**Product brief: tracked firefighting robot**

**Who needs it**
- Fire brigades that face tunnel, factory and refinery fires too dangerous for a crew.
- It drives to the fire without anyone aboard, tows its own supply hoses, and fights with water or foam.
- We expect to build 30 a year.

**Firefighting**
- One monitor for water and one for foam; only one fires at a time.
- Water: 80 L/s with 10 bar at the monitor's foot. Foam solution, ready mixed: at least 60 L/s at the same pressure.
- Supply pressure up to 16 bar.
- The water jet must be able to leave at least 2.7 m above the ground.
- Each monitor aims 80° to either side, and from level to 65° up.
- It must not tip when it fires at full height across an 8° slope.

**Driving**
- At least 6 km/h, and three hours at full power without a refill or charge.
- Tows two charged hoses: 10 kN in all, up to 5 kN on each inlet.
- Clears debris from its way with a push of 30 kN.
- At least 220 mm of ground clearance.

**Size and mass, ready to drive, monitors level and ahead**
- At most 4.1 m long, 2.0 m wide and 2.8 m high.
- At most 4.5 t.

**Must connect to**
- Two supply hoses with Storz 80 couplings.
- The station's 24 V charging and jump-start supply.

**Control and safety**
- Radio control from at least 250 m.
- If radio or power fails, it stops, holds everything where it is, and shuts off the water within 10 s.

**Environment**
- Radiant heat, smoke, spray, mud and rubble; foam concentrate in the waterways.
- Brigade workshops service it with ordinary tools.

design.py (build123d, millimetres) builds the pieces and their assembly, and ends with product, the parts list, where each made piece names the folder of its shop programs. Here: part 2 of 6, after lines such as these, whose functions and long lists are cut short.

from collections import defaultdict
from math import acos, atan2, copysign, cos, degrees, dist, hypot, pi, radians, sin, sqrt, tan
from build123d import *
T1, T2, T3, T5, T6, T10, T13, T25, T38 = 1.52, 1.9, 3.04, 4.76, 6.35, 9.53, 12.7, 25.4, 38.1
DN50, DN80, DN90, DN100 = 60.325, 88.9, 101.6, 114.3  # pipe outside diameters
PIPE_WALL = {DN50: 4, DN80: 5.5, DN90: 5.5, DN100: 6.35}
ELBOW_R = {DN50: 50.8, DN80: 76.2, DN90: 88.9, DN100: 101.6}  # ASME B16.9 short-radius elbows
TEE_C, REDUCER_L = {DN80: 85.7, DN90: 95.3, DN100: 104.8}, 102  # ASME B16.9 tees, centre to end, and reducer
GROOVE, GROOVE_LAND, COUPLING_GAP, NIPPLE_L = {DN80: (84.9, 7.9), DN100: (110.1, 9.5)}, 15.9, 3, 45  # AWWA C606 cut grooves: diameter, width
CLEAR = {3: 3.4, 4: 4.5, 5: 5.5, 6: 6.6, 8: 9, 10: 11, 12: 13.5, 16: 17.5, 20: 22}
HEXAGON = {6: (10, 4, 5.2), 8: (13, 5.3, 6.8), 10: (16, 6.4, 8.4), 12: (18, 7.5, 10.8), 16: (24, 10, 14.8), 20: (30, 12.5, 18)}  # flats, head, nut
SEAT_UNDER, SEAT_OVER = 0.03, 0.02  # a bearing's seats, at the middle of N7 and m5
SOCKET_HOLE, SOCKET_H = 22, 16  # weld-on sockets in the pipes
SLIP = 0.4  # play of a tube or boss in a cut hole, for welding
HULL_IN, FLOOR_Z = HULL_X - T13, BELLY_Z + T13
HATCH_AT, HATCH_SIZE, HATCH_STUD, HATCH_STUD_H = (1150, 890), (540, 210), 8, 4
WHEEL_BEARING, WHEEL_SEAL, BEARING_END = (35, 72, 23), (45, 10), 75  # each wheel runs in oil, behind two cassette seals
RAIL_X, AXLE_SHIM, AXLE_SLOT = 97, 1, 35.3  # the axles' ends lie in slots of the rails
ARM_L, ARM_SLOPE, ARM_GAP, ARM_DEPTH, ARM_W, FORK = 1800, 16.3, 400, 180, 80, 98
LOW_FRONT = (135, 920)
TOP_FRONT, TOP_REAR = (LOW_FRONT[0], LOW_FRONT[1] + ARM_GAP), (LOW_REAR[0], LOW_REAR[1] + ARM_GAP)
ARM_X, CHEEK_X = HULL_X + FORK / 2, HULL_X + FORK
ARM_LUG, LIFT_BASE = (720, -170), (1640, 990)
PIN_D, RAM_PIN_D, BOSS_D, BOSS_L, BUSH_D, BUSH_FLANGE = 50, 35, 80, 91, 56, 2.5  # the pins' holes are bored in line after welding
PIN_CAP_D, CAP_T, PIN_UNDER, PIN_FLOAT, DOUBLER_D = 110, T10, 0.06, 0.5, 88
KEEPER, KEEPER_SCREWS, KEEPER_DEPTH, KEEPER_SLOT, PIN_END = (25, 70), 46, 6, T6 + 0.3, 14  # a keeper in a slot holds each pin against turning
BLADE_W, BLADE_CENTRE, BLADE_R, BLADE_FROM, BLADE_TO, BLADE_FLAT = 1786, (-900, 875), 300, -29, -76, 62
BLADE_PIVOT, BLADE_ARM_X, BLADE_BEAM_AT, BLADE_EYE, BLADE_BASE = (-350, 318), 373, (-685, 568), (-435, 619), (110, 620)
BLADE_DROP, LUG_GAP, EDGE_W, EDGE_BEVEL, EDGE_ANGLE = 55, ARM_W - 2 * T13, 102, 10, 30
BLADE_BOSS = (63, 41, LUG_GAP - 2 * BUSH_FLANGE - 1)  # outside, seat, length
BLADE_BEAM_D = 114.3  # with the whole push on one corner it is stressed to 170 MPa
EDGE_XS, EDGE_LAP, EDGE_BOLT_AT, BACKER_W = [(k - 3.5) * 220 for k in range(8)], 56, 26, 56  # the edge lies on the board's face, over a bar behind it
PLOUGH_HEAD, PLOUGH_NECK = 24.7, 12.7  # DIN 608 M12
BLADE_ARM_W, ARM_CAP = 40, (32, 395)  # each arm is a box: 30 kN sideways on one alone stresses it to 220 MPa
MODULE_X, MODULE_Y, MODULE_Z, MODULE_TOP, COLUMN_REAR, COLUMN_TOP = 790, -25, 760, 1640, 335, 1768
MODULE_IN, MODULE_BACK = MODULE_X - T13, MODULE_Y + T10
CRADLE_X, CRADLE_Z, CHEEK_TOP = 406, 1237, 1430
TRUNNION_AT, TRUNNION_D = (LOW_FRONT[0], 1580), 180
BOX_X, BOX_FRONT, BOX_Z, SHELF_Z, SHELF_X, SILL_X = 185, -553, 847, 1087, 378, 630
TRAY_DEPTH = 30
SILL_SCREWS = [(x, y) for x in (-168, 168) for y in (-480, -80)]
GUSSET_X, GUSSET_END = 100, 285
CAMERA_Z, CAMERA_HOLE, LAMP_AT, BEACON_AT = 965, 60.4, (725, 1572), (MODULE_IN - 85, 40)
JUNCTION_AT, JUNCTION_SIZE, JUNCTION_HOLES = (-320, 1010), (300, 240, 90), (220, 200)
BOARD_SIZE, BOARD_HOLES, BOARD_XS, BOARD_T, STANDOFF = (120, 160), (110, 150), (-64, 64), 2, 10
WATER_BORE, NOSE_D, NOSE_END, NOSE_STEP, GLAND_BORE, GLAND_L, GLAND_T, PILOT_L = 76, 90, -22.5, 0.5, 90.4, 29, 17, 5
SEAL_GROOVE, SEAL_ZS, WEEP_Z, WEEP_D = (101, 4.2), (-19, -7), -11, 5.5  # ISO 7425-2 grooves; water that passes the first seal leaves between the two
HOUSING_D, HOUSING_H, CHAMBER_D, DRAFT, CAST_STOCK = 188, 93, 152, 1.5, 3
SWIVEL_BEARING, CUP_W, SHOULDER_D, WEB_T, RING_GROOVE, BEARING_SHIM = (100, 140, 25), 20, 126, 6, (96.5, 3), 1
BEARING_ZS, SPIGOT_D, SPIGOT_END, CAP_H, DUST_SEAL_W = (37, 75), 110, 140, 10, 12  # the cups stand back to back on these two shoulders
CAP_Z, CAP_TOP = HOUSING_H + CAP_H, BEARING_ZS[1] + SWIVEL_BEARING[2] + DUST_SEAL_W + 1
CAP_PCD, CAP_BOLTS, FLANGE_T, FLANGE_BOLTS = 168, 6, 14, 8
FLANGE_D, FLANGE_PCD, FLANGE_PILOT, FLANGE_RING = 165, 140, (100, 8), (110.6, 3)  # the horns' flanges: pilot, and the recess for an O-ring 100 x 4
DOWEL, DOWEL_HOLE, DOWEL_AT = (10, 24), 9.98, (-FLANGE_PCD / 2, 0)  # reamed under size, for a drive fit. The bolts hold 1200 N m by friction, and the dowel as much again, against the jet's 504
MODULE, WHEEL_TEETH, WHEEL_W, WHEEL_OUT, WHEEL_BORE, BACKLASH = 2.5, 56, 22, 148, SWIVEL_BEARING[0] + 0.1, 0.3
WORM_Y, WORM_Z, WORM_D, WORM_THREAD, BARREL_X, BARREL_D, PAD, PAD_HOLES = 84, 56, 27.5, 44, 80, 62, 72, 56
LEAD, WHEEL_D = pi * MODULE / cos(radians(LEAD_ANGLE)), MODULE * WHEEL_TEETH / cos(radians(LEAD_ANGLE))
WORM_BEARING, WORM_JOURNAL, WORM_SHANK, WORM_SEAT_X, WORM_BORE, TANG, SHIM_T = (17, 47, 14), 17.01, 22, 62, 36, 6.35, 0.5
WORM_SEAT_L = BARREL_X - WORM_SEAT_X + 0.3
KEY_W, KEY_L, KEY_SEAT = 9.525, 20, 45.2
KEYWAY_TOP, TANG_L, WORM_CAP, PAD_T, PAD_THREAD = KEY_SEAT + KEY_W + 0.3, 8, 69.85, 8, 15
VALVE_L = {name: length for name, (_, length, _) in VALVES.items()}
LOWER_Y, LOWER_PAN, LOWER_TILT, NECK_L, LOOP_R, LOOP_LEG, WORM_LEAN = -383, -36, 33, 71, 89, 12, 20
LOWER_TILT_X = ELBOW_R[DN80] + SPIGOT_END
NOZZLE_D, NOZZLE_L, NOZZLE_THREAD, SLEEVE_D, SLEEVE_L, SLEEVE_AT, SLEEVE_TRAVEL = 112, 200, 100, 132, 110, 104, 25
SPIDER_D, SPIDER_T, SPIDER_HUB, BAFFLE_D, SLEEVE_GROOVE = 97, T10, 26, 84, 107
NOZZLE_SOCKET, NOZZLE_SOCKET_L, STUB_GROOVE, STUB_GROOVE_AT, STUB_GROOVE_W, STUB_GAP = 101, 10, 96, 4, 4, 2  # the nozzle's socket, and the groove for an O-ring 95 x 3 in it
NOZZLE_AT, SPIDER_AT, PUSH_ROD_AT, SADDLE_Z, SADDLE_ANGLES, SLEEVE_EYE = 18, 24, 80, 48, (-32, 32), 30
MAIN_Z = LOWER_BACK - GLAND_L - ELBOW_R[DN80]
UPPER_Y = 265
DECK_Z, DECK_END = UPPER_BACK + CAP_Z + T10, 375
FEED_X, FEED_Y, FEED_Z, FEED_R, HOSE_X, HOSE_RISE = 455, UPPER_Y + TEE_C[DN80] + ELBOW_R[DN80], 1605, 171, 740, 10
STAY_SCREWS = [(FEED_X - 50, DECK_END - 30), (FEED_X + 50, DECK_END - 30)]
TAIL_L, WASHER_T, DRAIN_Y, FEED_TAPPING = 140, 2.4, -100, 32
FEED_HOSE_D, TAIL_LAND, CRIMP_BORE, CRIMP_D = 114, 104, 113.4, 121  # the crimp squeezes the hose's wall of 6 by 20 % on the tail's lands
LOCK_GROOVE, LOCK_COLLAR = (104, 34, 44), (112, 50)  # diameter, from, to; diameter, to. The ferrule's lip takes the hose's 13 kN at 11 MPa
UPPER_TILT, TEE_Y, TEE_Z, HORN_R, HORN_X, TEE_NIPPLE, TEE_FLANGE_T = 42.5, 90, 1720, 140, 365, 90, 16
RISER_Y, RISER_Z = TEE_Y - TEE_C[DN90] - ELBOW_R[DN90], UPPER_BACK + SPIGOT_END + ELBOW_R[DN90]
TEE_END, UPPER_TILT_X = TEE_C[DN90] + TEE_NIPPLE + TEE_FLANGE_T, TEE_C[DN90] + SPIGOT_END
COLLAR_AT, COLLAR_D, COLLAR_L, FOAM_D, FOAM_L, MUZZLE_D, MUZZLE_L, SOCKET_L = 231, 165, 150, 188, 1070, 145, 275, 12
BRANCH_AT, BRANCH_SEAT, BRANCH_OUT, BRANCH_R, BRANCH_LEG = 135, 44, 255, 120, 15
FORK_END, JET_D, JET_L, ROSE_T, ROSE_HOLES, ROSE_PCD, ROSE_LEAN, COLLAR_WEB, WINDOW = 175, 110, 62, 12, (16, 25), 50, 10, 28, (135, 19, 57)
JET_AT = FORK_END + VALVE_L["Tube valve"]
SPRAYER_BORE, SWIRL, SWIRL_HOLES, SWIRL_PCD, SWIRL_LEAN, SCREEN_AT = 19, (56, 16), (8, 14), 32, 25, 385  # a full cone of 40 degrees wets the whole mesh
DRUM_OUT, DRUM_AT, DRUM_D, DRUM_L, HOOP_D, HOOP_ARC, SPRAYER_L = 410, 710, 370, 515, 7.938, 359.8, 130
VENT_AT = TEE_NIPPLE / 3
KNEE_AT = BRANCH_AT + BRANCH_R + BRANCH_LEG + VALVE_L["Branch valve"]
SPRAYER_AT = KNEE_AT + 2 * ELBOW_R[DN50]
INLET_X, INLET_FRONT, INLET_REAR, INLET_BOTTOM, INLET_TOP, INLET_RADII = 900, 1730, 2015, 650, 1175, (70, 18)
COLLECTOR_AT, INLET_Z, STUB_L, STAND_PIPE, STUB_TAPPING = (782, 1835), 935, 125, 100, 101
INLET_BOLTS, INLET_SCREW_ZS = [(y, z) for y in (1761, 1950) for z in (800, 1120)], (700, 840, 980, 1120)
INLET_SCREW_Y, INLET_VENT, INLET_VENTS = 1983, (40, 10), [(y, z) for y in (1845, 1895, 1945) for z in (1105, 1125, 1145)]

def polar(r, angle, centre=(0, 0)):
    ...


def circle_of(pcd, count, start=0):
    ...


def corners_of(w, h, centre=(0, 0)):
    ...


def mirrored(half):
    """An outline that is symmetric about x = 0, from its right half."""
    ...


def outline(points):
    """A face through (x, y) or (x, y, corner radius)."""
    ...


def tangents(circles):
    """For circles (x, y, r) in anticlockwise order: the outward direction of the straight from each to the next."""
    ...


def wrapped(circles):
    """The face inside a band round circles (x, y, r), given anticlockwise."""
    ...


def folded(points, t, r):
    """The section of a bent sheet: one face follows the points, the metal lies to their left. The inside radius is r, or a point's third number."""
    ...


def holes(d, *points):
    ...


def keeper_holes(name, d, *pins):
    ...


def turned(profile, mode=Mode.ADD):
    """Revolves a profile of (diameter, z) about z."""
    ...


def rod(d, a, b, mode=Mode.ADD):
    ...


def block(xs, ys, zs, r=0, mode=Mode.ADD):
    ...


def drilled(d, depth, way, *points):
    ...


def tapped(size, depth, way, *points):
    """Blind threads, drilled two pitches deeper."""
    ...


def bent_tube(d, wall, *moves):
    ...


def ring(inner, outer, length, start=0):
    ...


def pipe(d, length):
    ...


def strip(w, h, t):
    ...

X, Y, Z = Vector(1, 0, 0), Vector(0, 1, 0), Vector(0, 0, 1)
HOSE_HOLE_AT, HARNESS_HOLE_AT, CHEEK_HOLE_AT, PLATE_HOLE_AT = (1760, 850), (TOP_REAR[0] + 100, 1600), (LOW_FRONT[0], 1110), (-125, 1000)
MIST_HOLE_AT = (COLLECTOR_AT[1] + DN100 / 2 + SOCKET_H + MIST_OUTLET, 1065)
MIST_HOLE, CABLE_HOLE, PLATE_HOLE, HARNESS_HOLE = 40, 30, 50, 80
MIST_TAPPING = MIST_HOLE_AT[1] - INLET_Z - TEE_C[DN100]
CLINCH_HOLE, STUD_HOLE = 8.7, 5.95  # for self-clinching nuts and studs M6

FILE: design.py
# Lift arms: boxes of plate, drawn from the front pin along +x


def arm_side(lug):
    with BuildPart() as side:
        with BuildSketch():
            add(wrapped([(0, 0, ARM_DEPTH / 2), (ARM_L, 0, ARM_DEPTH / 2)]))
            if lug:
                add(wrapped([(ARM_LUG[0] - 130, 10 - ARM_DEPTH / 2, 0), (*ARM_LUG, 50), (ARM_LUG[0] + 110, 10 - ARM_DEPTH / 2, 0)]))
                holes(RAM_PIN_D, ARM_LUG)
                keeper_holes("lift eye", RAM_PIN_D, ARM_LUG)
            holes(BOSS_D + SLIP, (0, 0), (ARM_L, 0))
        extrude(amount=T6)
    return side.part


def make_upper_arm_side():
    return arm_side(False)


def make_lower_arm_side():
    return arm_side(True)


def make_lug_doubler():
    with BuildPart() as doubler:
        with BuildSketch():
            Circle(DOUBLER_D / 2)
            holes(RAM_PIN_D, (0, 0))
            keeper_holes("lift eye", RAM_PIN_D, (0, 0))
        extrude(amount=T10)
    return doubler.part


def make_arm_web():
    return strip(ARM_W - 2 * T6, ARM_L - 400, T6)


def boss(outer, bore, length, stock=0):
    half = [(bore - stock, (length - stock) / 2 - 1), (bore + 2, length / 2), (outer - 2, length / 2), (outer, length / 2 - 1)]
    with BuildPart() as part:
        turned([*half, *((d, -z) for d, z in reversed(half))])
    return part.part


def make_arm_boss():
    return boss(BOSS_D, BUSH_D, BOSS_L)


def pin_blank(d, fork):
    """From the fork's face on the keeper's side. The large pins are tapped for a cap, and for a puller."""
    length = fork + PIN_FLOAT
    with BuildPart() as part:
        turned([(0, -PIN_END), (d - 2.1, -PIN_END), (d - PIN_UNDER, 2 - PIN_END), (d - PIN_UNDER, length - 2), (d - 2.1, length), (0, length)])
        if d == PIN_D:
            tapped(12, 25, -Z, (0, 0, length))
    return part.part


def pin(d, fork):
    with BuildPart() as part:
        add(pin_blank(d, fork))
        block((d / 2 - KEEPER_DEPTH, d), (-d, d), (-(T6 + KEEPER_SLOT) / 2, (KEEPER_SLOT - T6) / 2), mode=Mode.SUBTRACT)
    return part.part


def make_module_pin():
    return pin(PIN_D, MODULE_X - HULL_IN)


def make_tower_pin():
    return pin(PIN_D, FORK + 2 * T13)


def make_ram_base_pin():
    return pin(RAM_PIN_D, FORK + 2 * T13)


def make_short_pin():
    return pin(RAM_PIN_D, ARM_W)


def make_pin_cap():
    return ring(CLEAR[12], PIN_CAP_D, CAP_T)


def make_pin_keeper():
    with BuildPart() as keeper:
        with BuildSketch():
            RectangleRounded(*KEEPER, 3)
            holes(CLEAR[8], (0, -KEEPER_SCREWS / 2), (0, KEEPER_SCREWS / 2))
        extrude(amount=T6)
    return keeper.part


# Blade


def blade_lip():
    """The start of the blade's flat lip on its face; +y runs to the edge, +z into the plate."""
    return Plane((0, *polar(BLADE_R, BLADE_TO, BLADE_CENTRE)), x_dir=X, z_dir=(0, *polar(1, BLADE_TO))).location


def blade_half(hand):
    """Half of the mouldboard. Two halves are butt-welded, as the rolls are 1250 long"""
    arc = lambda r: [polar(r, a, BLADE_CENTRE) for a in (BLADE_FROM, (BLADE_FROM + BLADE_TO) / 2, BLADE_TO)]
    face, back = arc(BLADE_R), arc(BLADE_R + T6)
    with BuildPart() as board:
        with BuildSketch(Plane.YZ):
            with BuildLine():
                ThreePointArc(*face)
                Polyline(face[2], polar(BLADE_FLAT, BLADE_TO - 90, face[2]), polar(BLADE_FLAT, BLADE_TO - 90, back[2]), back[2])
                ThreePointArc(*back)
                Line(back[0], face[0])
            make_face()
        extrude(amount=hand * BLADE_W / 2)
        drilled(CLEAR[12], T6, blade_lip().z_axis.direction, *[(blade_lip() * Pos(x, BLADE_FLAT - EDGE_LAP + EDGE_BOLT_AT)).position for x in EDGE_XS if x * hand > 0])
    return board.part


def make_left_mouldboard():
    return blade_half(1)


def make_right_mouldboard():
    return blade_half(-1)


def edge_blank():
    with BuildPart() as blank:
        with BuildSketch():
            Rectangle(BLADE_W, EDGE_W, align=(Align.CENTER, Align.MIN))
            with Locations(*[(x, EDGE_BOLT_AT) for x in EDGE_XS]):
                Rectangle(PLOUGH_NECK + 0.5, PLOUGH_NECK + 0.5, mode=Mode.SUBTRACT)
        extrude(amount=T13)
    return blank.part


def make_cutting_edge():
    """From its working face, in which the plough bolts' heads lie flush."""
    with BuildPart() as edge:
        add(edge_blank())
        with BuildSketch(Plane.YZ):
            add(outline([(EDGE_W - EDGE_BEVEL, 0), (EDGE_W, 0), (EDGE_W, EDGE_BEVEL * tan(radians(EDGE_ANGLE)))]))
        extrude(amount=BLADE_W / 2, both=True, mode=Mode.SUBTRACT)
        with Locations(*[(x, EDGE_BOLT_AT) for x in EDGE_XS]):
            Cone(PLOUGH_HEAD / 2, 6, PLOUGH_HEAD / 2 - 6, align=(Align.CENTER, Align.CENTER, Align.MIN), mode=Mode.SUBTRACT)
    return edge.part


def make_edge_backer():
    """Welded behind the board's lip; the plough bolts' nuts bear on it. Its y is the lip's."""
    with BuildPart() as backer:
        with BuildSketch():
            with Locations((0, BLADE_FLAT - 4 - BACKER_W / 2)):
                Rectangle(BLADE_W, BACKER_W)
            holes(CLEAR[12], *[(x, BLADE_FLAT - EDGE_LAP + EDGE_BOLT_AT) for x in EDGE_XS])
        extrude(amount=T13)
    return backer.part


RIB_HEEL, RIB_CROWN, EYE_R = (*polar(BLADE_R + 50, BLADE_TO + 1, BLADE_CENTRE), 8), (*polar(BLADE_R + 60, BLADE_FROM - 6, BLADE_CENTRE), 12), 48


def blade_rib(eye=None, bore=0, t=T13):
    """A plate behind the mouldboard, round its beam, with an eye if it is an arm's side or a lug. Its toe backs the bar behind the cutting edge."""
    behind = T6 + T13
    toe = [tuple((blade_lip() * Pos(0, *p)).position)[1:] for p in ((-20, behind), (BLADE_FLAT - 10, behind), (BLADE_FLAT - 10, behind + 10), (-20, behind + 38))]
    top, foot = (polar(BLADE_R + T6 - 2, a, BLADE_CENTRE) for a in (BLADE_FROM - 2, BLADE_TO + 1))
    back = [(*BLADE_BEAM_AT, BLADE_BEAM_D / 2 + 21), RIB_CROWN]
    if eye:
        back = [(*eye, EYE_R), RIB_CROWN] if eye[1] < BLADE_BEAM_AT[1] else [back[0], (*eye, EYE_R)]
    with BuildPart() as rib:
        with BuildSketch():
            add(wrapped([(*top, 0), (*foot, 0), RIB_HEEL, *back]))
            add(outline(toe))
            holes(2 * (BLADE_R + T6), BLADE_CENTRE)
            holes(BLADE_BEAM_D + SLIP if eye else 13, BLADE_BEAM_AT)  # an end rib shuts the beam, but for a vent
            if eye:
                holes(bore, eye)
            if eye == BLADE_EYE:
                keeper_holes("blade eye", bore, eye)
        extrude(amount=t)
    return rib.part


def make_blade_rib():
    return blade_rib()


def make_blade_arm():
    """One of the two sides of an arm."""
    return blade_rib(BLADE_PIVOT, 63 + SLIP, T10)


def make_blade_arm_cap():
    """Lies on the edges of an arm's two sides, above or below, and closes the box."""
    return strip(*ARM_CAP, T6)


def arm_cap_places(x):
    """The lower and the upper cap of the arm at x, each from 15 before the eye."""
    normals = tangents([RIB_HEEL, (*BLADE_PIVOT, EYE_R), RIB_CROWN])[:2]
    return [frame((x, *polar(EYE_R, a, BLADE_PIVOT)), (0, *polar(1, a)), X * way) * Pos(0, 15) for a, way in zip(normals, (1, -1))]


def make_blade_ram_lug():
    return blade_rib(BLADE_EYE, RAM_PIN_D)


def make_blade_beam():
    return ring(BLADE_BEAM_D - 2 * T13, BLADE_BEAM_D, BLADE_W - 2 * T13)


def make_blade_boss():
    return boss(*BLADE_BOSS)


# Module: a weldment

CABLE_HOLE_AT = (-135, -505)


def make_front_plate():
    half = [(70, MODULE_Z), (MODULE_IN, MODULE_Z), (MODULE_IN, MODULE_TOP), (590, MODULE_TOP), (CRADLE_X, 1595, 15), (CRADLE_X, CRADLE_Z, 150)]
    with BuildPart() as plate:
        with BuildSketch():
            add(outline([(70, 1000, 40), *mirrored(half), (-70, 1000, 40)]))  # the slot passes the water main
            holes(CLEAR[12], LAMP_AT, (-LAMP_AT[0], LAMP_AT[1]))
            holes(PLATE_HOLE, PLATE_HOLE_AT)
            holes(6, *corners_of(*JUNCTION_HOLES, JUNCTION_AT))
        extrude(amount=T10)
    return plate.part


def trunnion_screws():
    return circle_of(TRUNNION_D - 35, 4, 45)


def make_column():
    y = LOW_FRONT[0]
    with BuildPart() as column:
        with BuildSketch():
            add(outline([(MODULE_Y, MODULE_Z), (COLUMN_REAR, MODULE_Z), (COLUMN_REAR, MODULE_TOP, 80), (y + 125, MODULE_TOP + 45, 60), (y + 85, COLUMN_TOP, 80), (y - 65, COLUMN_TOP, 80), (y - 105, MODULE_TOP + 45, 60), (MODULE_Y, MODULE_TOP + 5, 10)]))
            holes(PIN_D, LOW_FRONT, TOP_FRONT)
            holes(100, TRUNNION_AT)
            holes(8, *[(TRUNNION_AT[0] + u, TRUNNION_AT[1] + v) for u, v in trunnion_screws()])
            holes(34, (y + 10, COLUMN_TOP - 55))  # lifting eye
        extrude(amount=T13)
    return column.part


def make_trunnion_cap():
    with BuildPart() as cap:
        with BuildSketch():
            Circle(TRUNNION_D / 2)
            holes(CLEAR[8], *trunnion_screws())
        extrude(amount=T6)
    return cap.part


def make_module_cheek():
    with BuildPart() as cheek:
        with BuildSketch():
            add(outline([(MODULE_BACK, MODULE_Z), (COLUMN_REAR, MODULE_Z), (COLUMN_REAR, CHEEK_TOP, 90), (MODULE_BACK, CHEEK_TOP)]))
            holes(PIN_D, LOW_FRONT, TOP_FRONT)
            keeper_holes("module", PIN_D, LOW_FRONT, TOP_FRONT)
            holes(HARNESS_HOLE, CHEEK_HOLE_AT)
        extrude(amount=T13)
    return cheek.part


def make_column_back():
    return strip(MODULE_IN - CHEEK_X - T13, 560, T6)


def make_lamp_visor():
    with BuildPart() as visor:
        with BuildSketch():
            RectangleRounded(170, 230, 15)
            holes(CLEAR[12], (0, 55))
        extrude(amount=T5)
    return visor.part


def swivel_seat(at):
    holes(CHAMBER_D + 0.4, at)
    holes(CLEAR[8], *[(at[0] + u, at[1] + v) for u, v in circle_of(CAP_PCD, CAP_BOLTS, 0 if at[1] == UPPER_Y else 30)])


def make_monitor_deck():
    with BuildPart() as deck:
        with BuildSketch():
            add(outline(mirrored([(HULL_IN, MODULE_BACK), (HULL_IN, DECK_END, 15)])))
            swivel_seat((0, UPPER_Y))
            holes(10, *STAY_SCREWS)
            holes(DN100 + 16, (FEED_X, FEED_Y))
        extrude(amount=T10)
    return deck.part


def make_deck_gusset():
    """Leads the foam jet's moment from the deck to the shelf."""
    top, foot = DECK_Z - T10, SHELF_Z - 40
    with BuildPart() as gusset:
        with BuildSketch():
            add(outline([(MODULE_BACK, foot), (MODULE_BACK + 40, foot, 20), (GUSSET_END, top - 60, 20), (GUSSET_END, top), (MODULE_BACK, top)]))
        extrude(amount=T10)
    return gusset.part


def make_monitor_shelf():
    with BuildPart() as shelf:
        with BuildSketch():
            add(outline(mirrored([(BOX_X, BOX_FRONT, 10), (SHELF_X, MODULE_Y)])))
            swivel_seat((0, LOWER_Y))
            holes(CABLE_HOLE, CABLE_HOLE_AT)
        extrude(amount=T10)
    return shelf.part


def make_box_face():
    with BuildPart() as face:
        with BuildSketch():
            add(outline(mirrored([(BOX_X, BOX_Z), (BOX_X, SHELF_Z - T10)])))
            holes(CAMERA_HOLE, (0, CAMERA_Z))
        extrude(amount=T5)
    return face.part


def make_box_side():
    return strip(MODULE_Y - BOX_FRONT - T5, SHELF_Z - T10 - BOX_Z, T5)


def make_box_sill():
    with BuildPart() as sill:
        with BuildSketch():
            add(outline(mirrored([(BOX_X, BOX_FRONT, 10), (BOX_X + 15, -200, 60), (SILL_X, MODULE_Y - 30, 10), (SILL_X, MODULE_Y), (150, MODULE_Y), (150, BOX_FRONT + 35, 20)])))
            holes(8, *SILL_SCREWS)
        extrude(amount=T10)
    return sill.part


def make_box_floor():
    """A tray under the water main."""
    half = [(BOX_X - 2, 0), (150, 0), (150 - TRAY_DEPTH, -TRAY_DEPTH)]
    with BuildPart() as floor:
        with BuildSketch(Plane.XZ.offset(-BOX_FRONT - 15)):
            add(folded(mirrored(half), T3, 4))
        extrude(amount=BOX_FRONT + 27 - MODULE_Y)
        drilled(CLEAR[8], T3, -Z, *[(*p, 0) for p in SILL_SCREWS])
        drilled(36, T3, -Z, (0, DRAIN_Y, -TRAY_DEPTH), (0, LOWER_Y, -TRAY_DEPTH))  # drains
    return floor.part


def make_drive_board():
    with BuildPart() as board:
        with BuildSketch():
            Rectangle(*BOARD_SIZE)
            holes(3.2, *corners_of(*BOARD_HOLES))
        extrude(amount=BOARD_T)
    return board.part


# Inlet box

INLET_IN = CHEEK_X + T13
INLET_ZS = (INLET_Z, INLET_Z - TEE_C[DN100] - ELBOW_R[DN100])
STUB_YS = (COLLECTOR_AT[1] + TEE_C[DN100], COLLECTOR_AT[1] + ELBOW_R[DN100])


def inlet_screws():
    return [((INLET_IN + 30, INLET_FRONT, z), -Y) for z in INLET_SCREW_ZS] + [((INLET_X, INLET_SCREW_Y, z), X) for z in INLET_SCREW_ZS]


def make_inlet_bracket():
    with BuildPart() as bracket:
        with BuildSketch(Plane.XY.offset(INLET_BOTTOM)):
            add(folded([(INLET_X - T2, INLET_SCREW_Y - 12), (INLET_X - T2, INLET_REAR - T2), (INLET_IN, INLET_REAR - T2), (INLET_IN, INLET_FRONT + T2), (INLET_IN + 48, INLET_FRONT + T2)], T6, 12))
        extrude(amount=INLET_TOP - T2 - 4 - INLET_BOTTOM)
        drilled(DN100 + SLIP, T6, -Y, *[(COLLECTOR_AT[0], INLET_REAR - T2, z) for z in INLET_ZS])
        drilled(CLEAR[10], T6, X, *[(INLET_IN, *p) for p in INLET_BOLTS])
        drilled(MIST_HOLE, T6, X, (INLET_IN, *MIST_HOLE_AT))
        for at, way in inlet_screws():
            drilled(6, T2 + T6, -way, at)
    return bracket.part


def make_inlet_gusset():
    """Braces the bracket against the drag of the supply hoses."""
    wall, rear, tip, front = INLET_IN + T6, INLET_REAR - T2 - T6, INLET_X - 26, COLLECTOR_AT[1] + 45
    with BuildPart() as gusset:
        with BuildSketch():
            add(outline([(wall, front), (wall + 14, front), (tip, rear - 14), (tip, rear), (wall + 14, rear), (wall, rear - 14)]))
        extrude(amount=T6)
    return gusset.part


def make_inlet_cover():
    with BuildPart() as cover:
        with BuildSketch(Plane.XY.offset(INLET_BOTTOM)):
            add(folded([(INLET_IN + 2, INLET_FRONT), (INLET_X, INLET_FRONT, INLET_RADII[0]), (INLET_X, INLET_REAR), (INLET_X - 52, INLET_REAR)], T2, INLET_RADII[1]))
        extrude(amount=INLET_TOP - T2 - INLET_BOTTOM)
        with BuildSketch(Plane.YZ.offset(INLET_X)):
            with Locations(*INLET_VENTS):
                SlotOverall(*INLET_VENT)
        extrude(amount=-T2, mode=Mode.SUBTRACT)
        for at, way in inlet_screws():
            drilled(CLEAR[6], T2, -way, at)
    return cover.part


def make_inlet_lid():
    with BuildPart() as lid:
        with BuildSketch():
            add(outline([(INLET_IN + 2, INLET_FRONT), (INLET_X, INLET_FRONT, INLET_RADII[0] + T2), (INLET_X, INLET_REAR, INLET_RADII[1] + T2), (INLET_IN + 2, INLET_REAR)]))
            with Locations((COLLECTOR_AT[0] - 100, COLLECTOR_AT[1])):  # open toward the tower, so that the cover comes off past the hose
                SlotCenterToCenter(200, DN100 + 20, mode=Mode.SUBTRACT)
        extrude(amount=T2)
    return lid.part


# Swivel: a spigot in two taper roller bearings, turned by a worm of 56 : 1. Only stainless steel is wetted: the seals lie in the flange behind the housing


def housing_room():
    seat, low = SWIVEL_BEARING[1] - SEAT_UNDER, BEARING_ZS[0]
    return [(0, 0), (seat + 2, 0), (seat, 1), (seat, low), (SHOULDER_D, low), (SHOULDER_D, low + WEB_T), (CHAMBER_D, low + WEB_T), (CHAMBER_D, HOUSING_H - 1), (CHAMBER_D + 2, HOUSING_H), (0, HOUSING_H)]


def housing_threads():
    tapped(8, 15, Z, *[(*p, 0) for p in circle_of(CAP_PCD, FLANGE_BOLTS, 22.5)])
    tapped(8, 17, -Z, *[(*p, HOUSING_H) for p in circle_of(CAP_PCD, CAP_BOLTS)])


def housing_casting():
    """The outside of the worm housing, parted at the worm's axis, with stock on the faces that are machined."""
    lean, stock = tan(radians(DRAFT)), CAST_STOCK
    with BuildPart() as casting:
        turned([(0, -stock), (HOUSING_D - 2 * lean * (WORM_Z + stock), -stock), (HOUSING_D, WORM_Z), (HOUSING_D - 2 * lean * (HOUSING_H + stock - WORM_Z), HOUSING_H + stock), (0, HOUSING_H + stock)])
        rod(BARREL_D, (8 - BARREL_X, WORM_Y, WORM_Z), (BARREL_X - 8, WORM_Y, WORM_Z))
        fillet(casting.edges().filter_by(GeomType.BSPLINE), 3)
        inner, outer = BARREL_X - 22, BARREL_X + 4
        with BuildSketch(Plane.XY.offset(WORM_Z)):
            with Locations(((inner + outer) / 2, WORM_Y), (-(inner + outer) / 2, WORM_Y)):
                RectangleRounded(outer - inner, PAD + 2, 3)
        extrude(amount=PAD / 2, both=True, taper=DRAFT)
    return casting.part

def make_worm_housing():
    with BuildPart() as housing:
        add(housing_casting())
        split(bisect_by=Plane.XY)
        split(bisect_by=Plane.XY.offset(HOUSING_H), keep=Keep.BOTTOM)
        turned(housing_room(), Mode.SUBTRACT)
        drilled(WORM_BORE, 2 * BARREL_X, X, (-BARREL_X, WORM_Y, WORM_Z))
        for way in (1, -1):
            block(sorted((way * BARREL_X, way * (BARREL_X + 5))), (WORM_Y - PAD / 2 - 2, WORM_Y + PAD), (0, HOUSING_H), mode=Mode.SUBTRACT)
            drilled(WORM_BEARING[1], WORM_SEAT_L, X * -way, (way * BARREL_X, WORM_Y, WORM_Z))
            tapped(6, PAD_THREAD, X * -way, *[(way * BARREL_X, *p) for p in corners_of(PAD_HOLES, PAD_HOLES, (WORM_Y, WORM_Z))])
        housing_threads()
    return housing.part


def make_idle_housing():
    with BuildPart() as housing:
        turned([(0, 0), (HOUSING_D - 2, 0), (HOUSING_D, 1), (HOUSING_D, HOUSING_H - 1), (HOUSING_D - 2, HOUSING_H), (0, HOUSING_H)])
        turned(housing_room(), Mode.SUBTRACT)
        housing_threads()
    return housing.part


def make_swivel_cap():
    """Bolted face to face on the housing. On a pan swivel the deck lies on its flange, outside the bearings' setting."""
    seat, lip, pilot = SWIVEL_BEARING[1] - SEAT_UNDER, BEARING_ZS[1], CHAMBER_D - 0.06
    with BuildPart() as cap:
        turned([(SHOULDER_D, lip - WEB_T), (CHAMBER_D - 8, lip - WEB_T), (pilot, lip - 2), (pilot, HOUSING_H), (HOUSING_D, HOUSING_H), (HOUSING_D, CAP_Z - 1), (HOUSING_D - 2, CAP_Z), (pilot, CAP_Z),
                (pilot, CAP_TOP - 1), (pilot - 2, CAP_TOP), (seat + 2, CAP_TOP), (seat, CAP_TOP - 1), (seat, lip), (SHOULDER_D, lip)])
        drilled(CLEAR[8], CAP_H, -Z, *[(*p, CAP_Z) for p in circle_of(CAP_PCD, CAP_BOLTS)])
    return cap.part


RING_Z = BEARING_ZS[0] - SWIVEL_BEARING[2] - BEARING_SHIM - RING_GROOVE[1]


def spigot_blank():
    seat, (root, groove), step, shoulder = SWIVEL_BEARING[0] + SEAT_OVER, RING_GROOVE, NOSE_STEP, BEARING_ZS[1] + SWIVEL_BEARING[2]
    relief = lambda d, z: [(d, z - 2), (d - 0.6, z - 2), (d - 0.6, z)]  # for the grinding wheel
    with BuildPart() as blank:
        turned([(WATER_BORE, NOSE_END), (NOSE_D - 3, NOSE_END), (NOSE_D, NOSE_END + 2.5), *relief(NOSE_D, step), (seat - 1, step), (seat, step + 0.5), (seat, RING_Z), (root, RING_Z), (root, RING_Z + groove), (seat, RING_Z + groove),
                *relief(seat, shoulder), (SPIGOT_D, shoulder), (SPIGOT_D, SPIGOT_END - 5), (SPIGOT_D - 8, SPIGOT_END), (WATER_BORE, SPIGOT_END)])
    return blank.part


def make_spigot():
    """Its nose and seat are ground after welding; the two on the foam barrel's tee are ground in line."""
    with BuildPart() as spigot:
        add(spigot_blank())
        with BuildSketch(*[Plane(origin=(way * KEY_SEAT, 0, WORM_Z), x_dir=Z, z_dir=X * way) for way in (1, -1)]):
            SlotOverall(KEY_L, KEY_W)
        extrude(amount=KEY_W, mode=Mode.SUBTRACT)
    return spigot.part


# Worm and wheel are bought as a matched set: the throat needs a hob like the worm, and the worm's flanks a thread grinder.
# They touch along lines, with 440 MPa at 450 N m against the bronze's 520 (DIN 3996).

WORM_ROOT, WORM_TIP, WORM_END = WORM_D - 2.5 * MODULE, WORM_D + 2 * MODULE, WORM_SEAT_X + WORM_BEARING[2]
WORM_GAP = LEAD / 2 - 2.5 * MODULE * tan(radians(20)) + 0.1  # width of the groove's floor


def wheel_flank(z, r, way):
    """The angle from a gap's middle to one flank, at radius r and z off mid-width: as far as the worm's thread sweeps."""
    swept = []
    for k in range(41):
        depth = WORM_Y - r + k / 40 * (sqrt((WORM_TIP / 2 + 0.5) ** 2 - z**2) + r - WORM_Y)  # from the worm's axis
        half = (LEAD - WORM_GAP + BACKLASH) / 2 - (hypot(z, depth) - WORM_ROOT / 2) * tan(radians(20))
        flank, chord = half + way * LEAD * atan2(z, depth) / (2 * pi), sqrt(max(r**2 - (WORM_Y - depth) ** 2, 0))
        swept += [atan2(x, WORM_Y - depth) + 2 * (flank - x) / WHEEL_D for x in (chord, -chord)]
    return way * degrees(max(swept))


def wheel_section(z):
    root, tip = WORM_Y - sqrt((WORM_TIP / 2 + 0.5) ** 2 - z**2), min(WHEEL_OUT / 2, WORM_Y - sqrt((WORM_D / 2 - MODULE) ** 2 - z**2))
    fall, rise = ([(r, wheel_flank(z, r, way)) for r in (root, (root + tip) / 2, tip)] for way in (-1, 1))
    edges, step = [], 360 / WHEEL_TEETH
    for k in range(WHEEL_TEETH):
        down, up, on = ([Vector(*polar(r, a + n * step), WORM_Z + z) for r, a in flank] for flank, n in ((fall[::-1], k), (rise, k), (fall[::-1], k + 1)))
        edges += [Edge.make_spline(down), Edge.make_line(down[2], up[0]), Edge.make_spline(up), Edge.make_line(up[2], on[0])]
    return Wire(edges)


def make_worm_wheel():
    """Right-hand teeth, throated round the worm; at mid-width a gap faces the worm. Its hub floats between the bearings."""
    bore, low, high = WHEEL_BORE, BEARING_ZS[0] + 0.1, BEARING_ZS[1] - 0.1
    with BuildPart() as wheel:
        add(Solid.make_loft([wheel_section(WHEEL_W * k / 4) for k in range(-2, 3)]))
        rod(SPIGOT_D, (0, 0, low), (0, 0, high))
        turned([(0, low), (bore + 1, low), (bore, low + 0.5), (bore, high - 0.5), (bore + 1, high), (0, high)], Mode.SUBTRACT)
        block((-KEYWAY_TOP, KEYWAY_TOP), (-KEY_W / 2, KEY_W / 2), (low, high), mode=Mode.SUBTRACT)
    return wheel.part


def worm_blank():
    journal, neck = WORM_JOURNAL, WORM_ROOT - 0.5
    half = [(0, WORM_END), (journal - 1, WORM_END), (journal, WORM_END - 0.5), (journal, WORM_SEAT_X), (WORM_SHANK, WORM_SEAT_X), (WORM_SHANK, WORM_THREAD / 2 + 16), (neck, WORM_THREAD / 2 + 16), (neck, WORM_THREAD / 2), (WORM_TIP, WORM_THREAD / 2)]
    with BuildPart() as blank:
        turned([*half, *((d, -z) for d, z in reversed(half))])
    return blank.part


def make_worm():
    """One right-hand start along z; at z = 0 its crest faces -x. The motor's tang lies in the slot."""
    high = WORM_TIP / 2 + 0.5
    flare = (high - WORM_ROOT / 2) * tan(radians(20))
    gap = outline([(WORM_ROOT / 2, -WORM_GAP / 2), (high, -WORM_GAP / 2 - flare), (high, WORM_GAP / 2 + flare), (WORM_ROOT / 2, WORM_GAP / 2)])
    turn = Solid.sweep(Plane.XZ * gap, Wire([Edge.make_helix(LEAD, LEAD, WORM_D / 2)]), is_frenet=True)
    with BuildPart() as worm:
        add(worm_blank())
        for k in range(-4, 4):
            add(turn.moved(Pos(0, 0, k * LEAD)), mode=Mode.SUBTRACT)
        block((-12, 12), (-TANG / 2, TANG / 2), (WORM_END - TANG_L, WORM_END), mode=Mode.SUBTRACT)
    return worm.part


def make_worm_cap():
    pilot = BARREL_X - WORM_END - SHIM_T
    with BuildPart() as cap:
        Box(WORM_CAP, WORM_CAP, PAD_T, align=(Align.CENTER, Align.CENTER, Align.MIN))
        turned([(WORM_BEARING[1] - 0.1, 0), (WORM_BEARING[1] - 0.1, 0.5 - pilot), (WORM_BEARING[1] - 1.1, -pilot), (38, -pilot), (38, 0)])
        drilled(CLEAR[6], PAD_T, -Z, *[(*p, PAD_T) for p in corners_of(PAD_HOLES, PAD_HOLES)])
        drilled(8, PAD_T, -Z, (0, 0, PAD_T))
    return cap.part


# Pipework of stainless steel


def gland_blank(stock=0):
    """With stock on the face, the pilot and the running bore, and then without the seals' grooves."""
    pilot, bore, recess, (root, width), floor = SWIVEL_BEARING[1] - 0.1 + 2 * stock, GLAND_BORE - 2 * stock, SWIVEL_BEARING[0] + 4, SEAL_GROOVE, NOSE_END - 0.5
    grooves = [] if stock else [p for z in SEAL_ZS for p in ((bore, z), (root, z), (root, z + width), (bore, z + width))]
    with BuildPart() as blank:
        turned([(WATER_BORE, -GLAND_L), (WATER_BORE, floor), (bore, floor), *grooves, (bore, -1 - stock), (GLAND_BORE + 2, 0), (recess, 0), (recess, PILOT_L), (pilot - 2 - 2 * stock, PILOT_L), (pilot, PILOT_L - 1 - stock), (pilot, stock),
                (HOUSING_D - 4 - 2 * stock, stock), (HOUSING_D - 2, -1), (HOUSING_D - 2, 1 - GLAND_T), (HOUSING_D - 4, -GLAND_T), (124, -GLAND_T), (112, -GLAND_L)])
    return blank.part


def make_pilot_flange():
    """The swivel's gland, from the housing's back: two seals run on the spigot's nose, with a weep hole between them toward +y. Face, pilot, bore and grooves are cut after welding, in one set-up."""
    with BuildPart() as flange:
        add(gland_blank())
        drilled(CLEAR[8], GLAND_T, -Z, *[(*p, 0) for p in circle_of(CAP_PCD, FLANGE_BOLTS, 22.5)])
        drilled(WEEP_D, HOUSING_D / 2, -Y, (0, HOUSING_D / 2, WEEP_Z))
    return flange.part


def tee_flange_blank(stock=0):
    """From its face. The O-ring lies round the horn's pilot, squeezed by a quarter when the faces meet."""
    bore, (seat, depth), (recess, high), t = DN90 - 2 * PIPE_WALL[DN90], FLANGE_PILOT, FLANGE_RING, TEE_FLANGE_T
    mouth = [(seat - 2 * stock, depth + 0.5), (seat - 2 * stock, -stock)] if stock else [(seat, depth + 0.5), (seat, high + 0.5), (seat + 1, high), (recess, high), (recess, 0)]
    with BuildPart() as blank:
        turned([(bore, t), (bore, depth + 0.5), *mouth, (FLANGE_D - 2 - 2 * stock, -stock), (FLANGE_D, 1), (FLANGE_D, t - 1), (FLANGE_D - 2, t)])
    return blank.part


def horn_flange_blank(stock=0):
    """From its back."""
    bore, pilot, t, end = DN90 - 2 * PIPE_WALL[DN90], FLANGE_PILOT[0] - 0.1 + 2 * stock, FLANGE_T, FLANGE_T + FLANGE_PILOT[1]
    with BuildPart() as blank:
        turned([(bore, 0), (FLANGE_D - 2, 0), (FLANGE_D, 1), (FLANGE_D, t - 1), (FLANGE_D - 2 - 2 * stock, t + stock), (pilot, t + stock), (pilot, end - 1 - stock), (pilot - 2 - 2 * stock, end), (bore, end)])
    return blank.part


def bolted_flange(blank, t, hole):
    """Its face is cut after welding. The dowel's hole is reamed through both flanges on assembly, with the barrel turning freely."""
    with BuildPart() as flange:
        add(blank)
        drilled(hole, t, Z, *[(*p, 0) for p in circle_of(FLANGE_PCD, FLANGE_BOLTS, 22.5)])
        drilled(DOWEL_HOLE, t, Z, (*DOWEL_AT, 0))
    return flange.part


def make_tee_flange():
    return bolted_flange(tee_flange_blank(), TEE_FLANGE_T, 8)


def make_horn_flange():
    return bolted_flange(horn_flange_blank(), FLANGE_T, CLEAR[8])


def grooved_pipe(d, length, *ends):
    """ends: 0 or its length, where a coupling sits."""
    root, width = GROOVE[d]
    with BuildPart() as part:
        add(pipe(d, length))
        for end in ends:
            add(ring(root, d + 1, width, end - GROOVE_LAND - width if end else GROOVE_LAND), mode=Mode.SUBTRACT)
    return part.part


def make_hose_tail():
    """For a hose of 102 bore, with an interlock groove for its ferrule; a grooved coupling joins it to the pipework."""
    (root, width), bore = GROOVE[DN100], DN100 - 2 * PIPE_WALL[DN100]
    (neck, low, high), (collar, shoulder), land = LOCK_GROOVE, LOCK_COLLAR, TAIL_LAND
    barbs = [(d, TAIL_L - back - 22 * k) for k in range(3) for d, back in ((land, 14), (land, 18), (land - 3, 18), (land - 3, 30), (land, 30))]
    lock = [(land, shoulder), (collar, shoulder), (collar, high), (neck, high), (neck, low), (DN100, low)]
    with BuildPart() as tail:
        turned([(93, TAIL_L), (100, TAIL_L), *barbs, *lock, (DN100, GROOVE_LAND + width), (root, GROOVE_LAND + width), (root, GROOVE_LAND), (DN100, GROOVE_LAND), (DN100, 0), (bore, 0), (93, 30)])
    return tail.part


MAIN_FRONT = LOWER_Y + ELBOW_R[DN80] + NIPPLE_L + COUPLING_GAP
MAIN_L = UPPER_Y - TEE_C[DN80] - VALVE_L["Main valve"] - NIPPLE_L - COUPLING_GAP - MAIN_FRONT
FEED_START = ELBOW_R[DN80] + REDUCER_L
FEED_MOVES = (FEED_X - FEED_R - FEED_START, (90, FEED_R), FEED_Z - MAIN_Z - 2 * FEED_R, (-90, FEED_R), HOSE_X - ELBOW_R[DN100] - FEED_X - FEED_R)
LOOP_MOVES = (LOWER_TILT_X + GLAND_L + LOOP_LEG - ELBOW_R[DN80], (180, LOOP_R), LOOP_LEG)
HORN_MOVES = (HORN_X - TEE_END - FLANGE_T, (180, HORN_R), HORN_X - UPPER_TILT_X - GLAND_L)
BRANCH_MOVES = (BRANCH_OUT - BRANCH_SEAT - BRANCH_R, (90, BRANCH_R), BRANCH_LEG)
RISER_FOOT_L, RISER_L = UPPER_Y - RISER_Y - 2 * ELBOW_R[DN90], TEE_Z - RISER_Z - 2 * ELBOW_R[DN90]
KNEE_L = DRUM_OUT - BRANCH_OUT - 2 * ELBOW_R[DN50]
LOOP_WALL, DRAIN_AT = T10, DRAIN_Y - MAIN_FRONT


def make_main_nipple():
    return grooved_pipe(DN80, NIPPLE_L, NIPPLE_L)


def make_feed_nipple():
    return grooved_pipe(DN100, NIPPLE_L, NIPPLE_L)


def make_main_pipe():
    """Between two flexible couplings it takes up 4 of offset between the two pan swivels."""
    with BuildPart() as main:
        add(grooved_pipe(DN80, MAIN_L, 0, MAIN_L))
        drilled(SOCKET_HOLE, 10, -X, (DN80 / 2, 0, DRAIN_AT))
    return main.part


def make_feed_pipe():
    with BuildPart() as feed:
        add(bent_tube(DN100, PIPE_WALL[DN100], *FEED_MOVES))
        for way in (1, -1):  # the pressure transmitter above, a drain below
            drilled(SOCKET_HOLE, 10, Y * -way, (FEED_TAPPING, way * DN100 / 2, 0))
    return feed.part


def make_feed_stay():
    """Tacked to the pipe in place, on the module."""
    with BuildPart() as stay:
        with BuildSketch():
            add(outline([(FEED_X - 80, DECK_END - 55, 10), (FEED_X + 80, DECK_END - 55, 10), (FEED_X + 80, FEED_Y - 10, 5), (FEED_X - 80, FEED_Y - 10, 5)]))
            holes(DN100, (FEED_X, FEED_Y))
            holes(CLEAR[10], *STAY_SCREWS)
        extrude(amount=T6)
    return stay.part


def make_inlet_stub():
    with BuildPart() as stub:
        add(pipe(DN100, STUB_L))
        drilled(SOCKET_HOLE, 10, -X, (DN100 / 2, 0, STUB_TAPPING))  # for the relief valve, or the drain
    return stub.part


def make_stand_pipe():
    with BuildPart() as stand:
        add(grooved_pipe(DN100, STAND_PIPE, STAND_PIPE))
        drilled(SOCKET_HOLE, 10, -Y, (0, DN100 / 2, MIST_TAPPING))  # mist tapping
    return stand.part


# Water monitor


def make_monitor_neck():
    return pipe(DN80, NECK_L)


def make_monitor_loop():
    return bent_tube(DN80, LOOP_WALL, *LOOP_MOVES)


def make_nozzle_stub():
    """M100 x 2 for the nozzle. Its end clamps the spider; the O-ring behind the thread seals radially."""
    end, collar, groove = NOZZLE_AT + SPIDER_AT, NOZZLE_AT - STUB_GAP, NOZZLE_AT + STUB_GROOVE_AT
    with BuildPart() as stub:
        turned([(WATER_BORE, 0), (DN80, 0), (NOZZLE_D - 2, NOZZLE_AT - 8), (NOZZLE_D - 2, collar), (NOZZLE_SOCKET - 0.2, collar), (NOZZLE_SOCKET - 0.2, groove), (STUB_GROOVE, groove), (STUB_GROOVE, groove + STUB_GROOVE_W),
                (NOZZLE_THREAD, groove + STUB_GROOVE_W), (NOZZLE_THREAD, end - 1.5), (NOZZLE_THREAD - 3, end), (WATER_BORE, end)])
    return stub.part


def make_nozzle_body():
    """Past the thread's relief a register centres the spider, and with it the baffle."""
    seat, register = SPIDER_AT + SPIDER_T, SPIDER_AT + 6
    with BuildPart() as body:
        turned([(NOZZLE_SOCKET + 1.5, 0), (NOZZLE_D + 8, 0), (NOZZLE_D + 10, 1), (NOZZLE_D + 10, 70), (NOZZLE_D, 76), (NOZZLE_D, NOZZLE_L - 24), (SLEEVE_GROOVE, NOZZLE_L - 24), (SLEEVE_GROOVE, NOZZLE_L - 20), (NOZZLE_D, NOZZLE_L - 20),
                (NOZZLE_D, NOZZLE_L - 2), (NOZZLE_D - 2, NOZZLE_L), (100, NOZZLE_L), (72, NOZZLE_L - 20), (72, NOZZLE_L - 60), (80, NOZZLE_L - 90), (80, seat), (SPIDER_D, seat), (SPIDER_D, register), (NOZZLE_THREAD + 1, register), (NOZZLE_THREAD + 1, SPIDER_AT + 1),
                (NOZZLE_THREAD, SPIDER_AT + 1), (NOZZLE_THREAD, NOZZLE_SOCKET_L), (NOZZLE_SOCKET, NOZZLE_SOCKET_L - 0.5), (NOZZLE_SOCKET, 2)])
        for a in SADDLE_ANGLES:
            tapped(6, 12, polar(-1, a), (*polar(NOZZLE_D / 2 + 5, a), SADDLE_Z))
    return body.part


def make_nozzle_spider():
    """A small hub and four square arms leave two thirds of the waterway open."""
    with BuildPart() as spider:
        with BuildSketch():
            Circle((SPIDER_D - 0.3) / 2)
            holes(78, (0, 0))
            Circle(SPIDER_HUB / 2)
            with PolarLocations(26, 4):
                Rectangle(32, SPIDER_T)
            holes(10.5, (0, 0))  # ISO 273 fine, for the stem's M10
        extrude(amount=SPIDER_T)
    return spider.part


def make_nozzle_stem():
    """Its baffle leaves a ring gap of 2090 mm2: 80 L/s with 1 MPa at the monitor's foot"""
    end = NOZZLE_L - SPIDER_AT - SPIDER_T
    with BuildPart() as stem:
        turned([(0, 0), (20, 0), (22, 1), (22, end - 40), (40, end - 16), (BAFFLE_D, end + 1.5), (BAFFLE_D, end + 7), (BAFFLE_D - 2, end + 8), (0, end + 8)])
        tapped(10, 22, Z, (0, 0, 0))
    return stem.part


def make_pattern_sleeve():
    bore = NOZZLE_D + 0.25
    with BuildPart() as sleeve:
        turned([(bore + 2, 0), (SLEEVE_D - 2, 0), (SLEEVE_D, 1), (SLEEVE_D, 62), (SLEEVE_D + 8, 62), (SLEEVE_D + 8, SLEEVE_L + 14), (SLEEVE_D + 2, SLEEVE_L + 20), (bore + 8, SLEEVE_L + 20), (bore, SLEEVE_L + 12), (bore, 2)])
        drilled(6, 11, -X, (SLEEVE_D / 2, 0, SLEEVE_EYE))
    return sleeve.part


def make_sleeve_band():
    return boss(SLEEVE_D + 16, SLEEVE_D + 8.1, 12)


# Foam monitor


def make_riser_foot():
    return pipe(DN90, RISER_FOOT_L)


def make_riser_pipe():
    return pipe(DN90, RISER_L)


def make_riser_web():
    """Fills the inside of the gooseneck; drawn in (y, z)."""
    r, inside = DN90 / 2, ELBOW_R[DN90] - DN90 / 2
    with BuildPart() as web:
        with BuildSketch():
            add(outline([(RISER_Y + r, RISER_Z + r, inside), (UPPER_Y - ELBOW_R[DN90], RISER_Z + r), (TEE_Y - r - 5, TEE_Z - r), (RISER_Y + r, TEE_Z - r, inside)]))
        extrude(amount=T6)
    return web.part


def make_tee_nipple():
    return pipe(DN90, TEE_NIPPLE)


def make_vent_nipple():
    with BuildPart() as nipple:
        add(pipe(DN90, TEE_NIPPLE))
        drilled(SOCKET_HOLE, 10, -X, (DN90 / 2, 0, VENT_AT))
    return nipple.part


def make_horn_bend():
    return bent_tube(DN90, PIPE_WALL[DN90], *HORN_MOVES)


COLLAR_SINK, COLLAR_TURN = 6, 45


def collar_screws(start=0):
    return [(Vector(*polar(1, a)), 14) for a in range(start, 360, 90)]


def make_foam_fork():
    """From the barrel's tee to the tube's valve; the drum's branch leaves toward +x."""
    length, bore = FORK_END - TEE_C[DN90], DN80 - 2 * PIPE_WALL[DN80]
    with BuildPart() as fork:
        turned([(DN90 - 2 * PIPE_WALL[DN90], 0), (DN90, 0), (JET_D, 5), (JET_D, length - 5), (DN90, length), (bore, length), (bore, 16)])
        drilled(DN50 + 0.5, 30, X, (BRANCH_SEAT, 0, BRANCH_AT - TEE_C[DN90]))
        drilled(50, BRANCH_SEAT, X, (0, 0, BRANCH_AT - TEE_C[DN90]))
    return fork.part


def leaning_holes(pcd, z, lean, swirl=False):
    """(mouth, way) of four holes that lean toward the axis, or round it."""
    return [(Vector(*polar(pcd / 2, a), z), Vector(*polar(sin(radians(lean)), a + (90 if swirl else 180)), cos(radians(lean)))) for a in range(0, 360, 90)]


def jet_blank():
    bore, step, seat = DN80 - 2 * PIPE_WALL[DN80], COLLAR_AT - JET_AT, JET_D - 0.1
    with BuildPart() as blank:
        turned([(bore, 0), (DN80 + 8, 0), (JET_D + 5, 2), (JET_D + 5, step), (seat, step), (seat, step + COLLAR_WEB + 2), (88, JET_L), (ROSE_HOLES[0], JET_L), (ROSE_HOLES[0], JET_L - ROSE_T), (bore, JET_L - ROSE_T)])
    return blank.part


def make_foam_jet():
    """Its end is a rose of 2160 mm2: 70 L/s at 1 MPa."""
    with BuildPart() as jet:
        add(jet_blank())
        for at, way in leaning_holes(ROSE_PCD, JET_L - ROSE_T, ROSE_LEAN):
            drilled(ROSE_HOLES[1], ROSE_T + 10, way, at - way * 4)
        for way, z in collar_screws(COLLAR_TURN):
            tapped(8, 10, -way, way * (JET_D - 0.1) / 2 + Z * (COLLAR_AT - JET_AT + z))
    return jet.part


def collar_blank():
    with BuildPart() as blank:
        turned([(JET_D + 1, 0), (COLLAR_D - 4, 0), (COLLAR_D, 2), (COLLAR_D, COLLAR_L - 45), (FOAM_D, COLLAR_L - 10), (FOAM_D, COLLAR_L), (FOAM_D - 2 * T2 - 0.4, COLLAR_L), (FOAM_D - 2 * T2 - 0.4, COLLAR_L + SOCKET_L),
                (FOAM_D - 12, COLLAR_L + SOCKET_L), (FOAM_D - 12, COLLAR_L - 10), (COLLAR_D - 10, COLLAR_L - 45), (COLLAR_D - 10, COLLAR_WEB), (JET_D, COLLAR_WEB), (JET_D, 0.5)])
    return blank.part


def make_foam_collar():
    pcd, width, span = WINDOW
    with BuildPart() as collar:
        add(collar_blank())
        with BuildSketch():  # 6200 mm2 of air windows
            for a in range(45, 360, 90):
                SlotArc(Edge.make_circle(pcd / 2, start_angle=a - span / 2, end_angle=a + span / 2), width)
        extrude(amount=COLLAR_WEB, mode=Mode.SUBTRACT)
        for way, z in collar_screws():
            drilled(CLEAR[8], 30, -way, way * COLLAR_D / 2 + Z * z)
            drilled(15, COLLAR_SINK, -way, way * COLLAR_D / 2 + Z * z)
    return collar.part


def rolled_shell(d, t, length):
    """Its seam lies at +x."""
    with BuildPart() as shell:
        add(ring(d - 2 * t, d, length))
        block((0, d), (-0.1, 0.1), (0, length), mode=Mode.SUBTRACT)
    return shell.part


def make_foam_tube():
    return rolled_shell(FOAM_D, T2, FOAM_L)


def make_foam_muzzle():
    with BuildPart() as muzzle:
        turned([(FOAM_D - 12, -SOCKET_L), (FOAM_D - 2 * T2 - 0.4, -SOCKET_L), (FOAM_D - 2 * T2 - 0.4, 0), (FOAM_D, 0), (FOAM_D, 25), (MUZZLE_D + 5, 160), (MUZZLE_D, 160), (MUZZLE_D, MUZZLE_L - 1), (MUZZLE_D - 2, MUZZLE_L),
                (MUZZLE_D - 8, MUZZLE_L), (MUZZLE_D - 8, 130), (FOAM_D - 12, 20)])
    return muzzle.part


def make_branch_bend():
    return bent_tube(DN50, PIPE_WALL[DN50], *BRANCH_MOVES)


def make_branch_nipple():
    return pipe(DN50, KNEE_L)


def make_drum_sprayer():
    d, t = SWIRL
    with BuildPart() as sprayer:
        turned([(d + 0.2, 0), (68, 0), (74, 8), (74, SPRAYER_L - 45), (48, SPRAYER_L), (SPRAYER_BORE + 10, SPRAYER_L), (SPRAYER_BORE, SPRAYER_L - 10), (SPRAYER_BORE, SPRAYER_L - 58), (d - 6, 42), (d - 6, t), (d + 0.2, t)])
    return sprayer.part


def swirl_blank():
    d, t = SWIRL
    with BuildPart() as blank:
        turned([(SWIRL_HOLES[0], -t / 2), (d - 2, -t / 2), (d, 1 - t / 2), (d, t / 2 - 1), (d - 2, t / 2), (SWIRL_HOLES[0], t / 2)])
    return blank.part


def make_swirl_insert():
    """Four holes spin the water, and the middle one fills the cone."""
    with BuildPart() as insert:
        add(swirl_blank())
        for at, way in leaning_holes(SWIRL_PCD, 0, SWIRL_LEAN, True):
            drilled(SWIRL_HOLES[1], 2 * SWIRL[1], way, at - way * SWIRL[1])
    return insert.part


def make_drum():
    return rolled_shell(DRUM_D, T1, DRUM_L)


def make_drum_hoop():
    with BuildPart() as hoop:
        with BuildSketch(Plane.XZ):
            with Locations((DRUM_D / 2 + HOOP_D / 2, 0)):
                Circle(HOOP_D / 2)
        revolve(axis=Axis.Z, revolution_arc=HOOP_ARC)
    return hoop.part


def make_drum_screen():
    """It backs the mesh."""
    r = DRUM_D / 2 - T1 - 0.1
    with BuildPart() as screen:
        with BuildSketch():
            Circle(r)
            holes(46, *[p for k in range(1, 4) for p in circle_of(104 * k, 6 * k)], (0, 0))
        extrude(amount=T1)
    return screen.part


def make_drum_stay():
    """Drawn in (radius, along) from the sprayer's foot."""
    wall, rim = DRUM_D / 2 - T1, DRUM_AT - SPRAYER_AT
    with BuildPart() as stay:
        with BuildSketch():
            add(outline([(37, 25), (wall - 40, 110, 60), (wall, rim - 10), (wall, rim + 50), (wall - 16, rim + 50), (wall - 16, rim - 6), (wall - 54, 120, 44), (37, 55)]))
        extrude(amount=T3)
    return stay.part


def make_drum_strut():
    """Stands on the foam jet's branch and carries the drum's lower edge; drawn in (out, along)."""
    under, knee = DRUM_OUT - DRUM_D / 2, (BRANCH_OUT + ELBOW_R[DN50], KNEE_AT)
    with BuildPart() as strut:
        with BuildSketch():
            add(outline([(under - 45, KNEE_AT + 40, 10), (BRANCH_OUT - 20, KNEE_AT + 20), (BRANCH_OUT + 35, KNEE_AT + 60), (under + 20, DRUM_AT - 30), (under - 12, DRUM_AT - 12), (under - 12, DRUM_AT + 20),
                         (under, DRUM_AT + 20), (under, DRUM_AT + 140), (under - 45, DRUM_AT + 120, 10)]))
            holes(2 * ELBOW_R[DN50] + DN50, knee)
        extrude(amount=T3)
    return strut.part


# Bought: fasteners, bearings and seals


def hexagon(flats, low, high):
    add(Solid.extrude(outline([polar(flats / sqrt(3), 60 * k) for k in range(6)]).moved(Pos(0, 0, low)), Z * (high - low)))


def make_bolt(size, length):  # ISO 4017
    flats, head, _ = HEXAGON[size]
    with BuildPart() as bolt:
        hexagon(flats, 0, head)
        rod(size, (0, 0, -length), (0, 0, 0))
    return bolt.part


def make_screw(size, length):  # ISO 4762
    head, key = {3: (5.5, 2.5), 6: (10, 5), 8: (13, 6), 10: (16, 8)}[size]
    with BuildPart() as screw:
        turned([(0, -length), (size, -length), (size, 0), (head, 0), (head, size), (0, size)])
        with BuildSketch(Plane.XY.offset(size)):
            RegularPolygon(key / 2, 6, major_radius=False)
        extrude(amount=-size / 2, mode=Mode.SUBTRACT)
    return screw.part


def make_plough_bolt():  # DIN 608
    with BuildPart() as bolt:
        turned([(0, -50), (12, -50), (12, 6 - PLOUGH_HEAD / 2), (PLOUGH_HEAD, 0), (0, 0)])
        block((-PLOUGH_NECK / 2, PLOUGH_NECK / 2), (-PLOUGH_NECK / 2, PLOUGH_NECK / 2), (-11, 0))
    return bolt.part


def make_nut(size):  # ISO 4032
    flats, _, height = HEXAGON[size]
    with BuildPart() as nut:
        hexagon(flats, 0, height)
        drilled(size, height, Z, (0, 0, 0))
    return nut.part


def make_weld_nut():  # DIN 929
    with BuildPart() as nut:
        hexagon(19, 0, 10)
        drilled(12, 10, Z, (0, 0, 0))
    return nut.part


def make_clinch_nut():
    with BuildPart() as nut:
        turned([(6, -0.9), (CLINCH_HOLE, -0.9), (CLINCH_HOLE, 0), (11, 0), (11, 4), (6, 4)])
    return nut.part


def make_clinch_stud():
    with BuildPart() as stud:
        turned([(0, 0), (6, 0), (6, 15.4), (4.8, 16), (0, 16)])
    return stud.part


def make_hatch_stud():  # DIN 923
    with BuildPart() as stud:
        turned([(0, -9), (6, -9), (6, 0), (HATCH_STUD, 0), (HATCH_STUD, HATCH_STUD_H), (13, HATCH_STUD_H), (13, HATCH_STUD_H + 3.1), (0, HATCH_STUD_H + 3.1)])
        block((-0.8, 0.8), (-7, 7), (HATCH_STUD_H + 1.5, HATCH_STUD_H + 3.1), mode=Mode.SUBTRACT)
    return stud.part


def make_wheel_seal():
    bore, width = WHEEL_SEAL
    with BuildPart() as seal:
        turned([(bore, 1), (bore + 4, 1), (bore + 4, 3), (WHEEL_BEARING[1] - 5, 3), (WHEEL_BEARING[1] - 5, 0), (WHEEL_BEARING[1], 0), (WHEEL_BEARING[1], width), (bore, width)])
    return seal.part


def make_wheel_plug():  # DIN 906
    with BuildPart() as plug:
        rod(10, (0, 0, -8), (0, 0, 0))
        with BuildSketch():
            RegularPolygon(2.5, 6, major_radius=False)
        extrude(amount=-4, mode=Mode.SUBTRACT)
    return plug.part


def make_axle_shim():  # DIN 988
    return ring(22, 32, AXLE_SHIM)


def make_worm_shim():  # DIN 988
    return ring(37, WORM_BEARING[1] - 0.1, SHIM_T)


def make_bearing_shim():  # DIN 988
    return ring(SWIVEL_BEARING[0] + 0.1, 120, BEARING_SHIM)


def make_washer():  # ISO 7089
    return ring(8.4, 16, 1.6)


def make_sealing_washer():
    return ring(6.2, 11, 1)


def inner_ring(bore, outside, width):
    return ring(bore, bore + 0.32 * (outside - bore), width)


def outer_ring(bore, outside, width):
    return ring(bore + 0.32 * (outside - bore) + 0.2, outside, width)


def make_wheel_bearing_inner():
    return inner_ring(*WHEEL_BEARING)
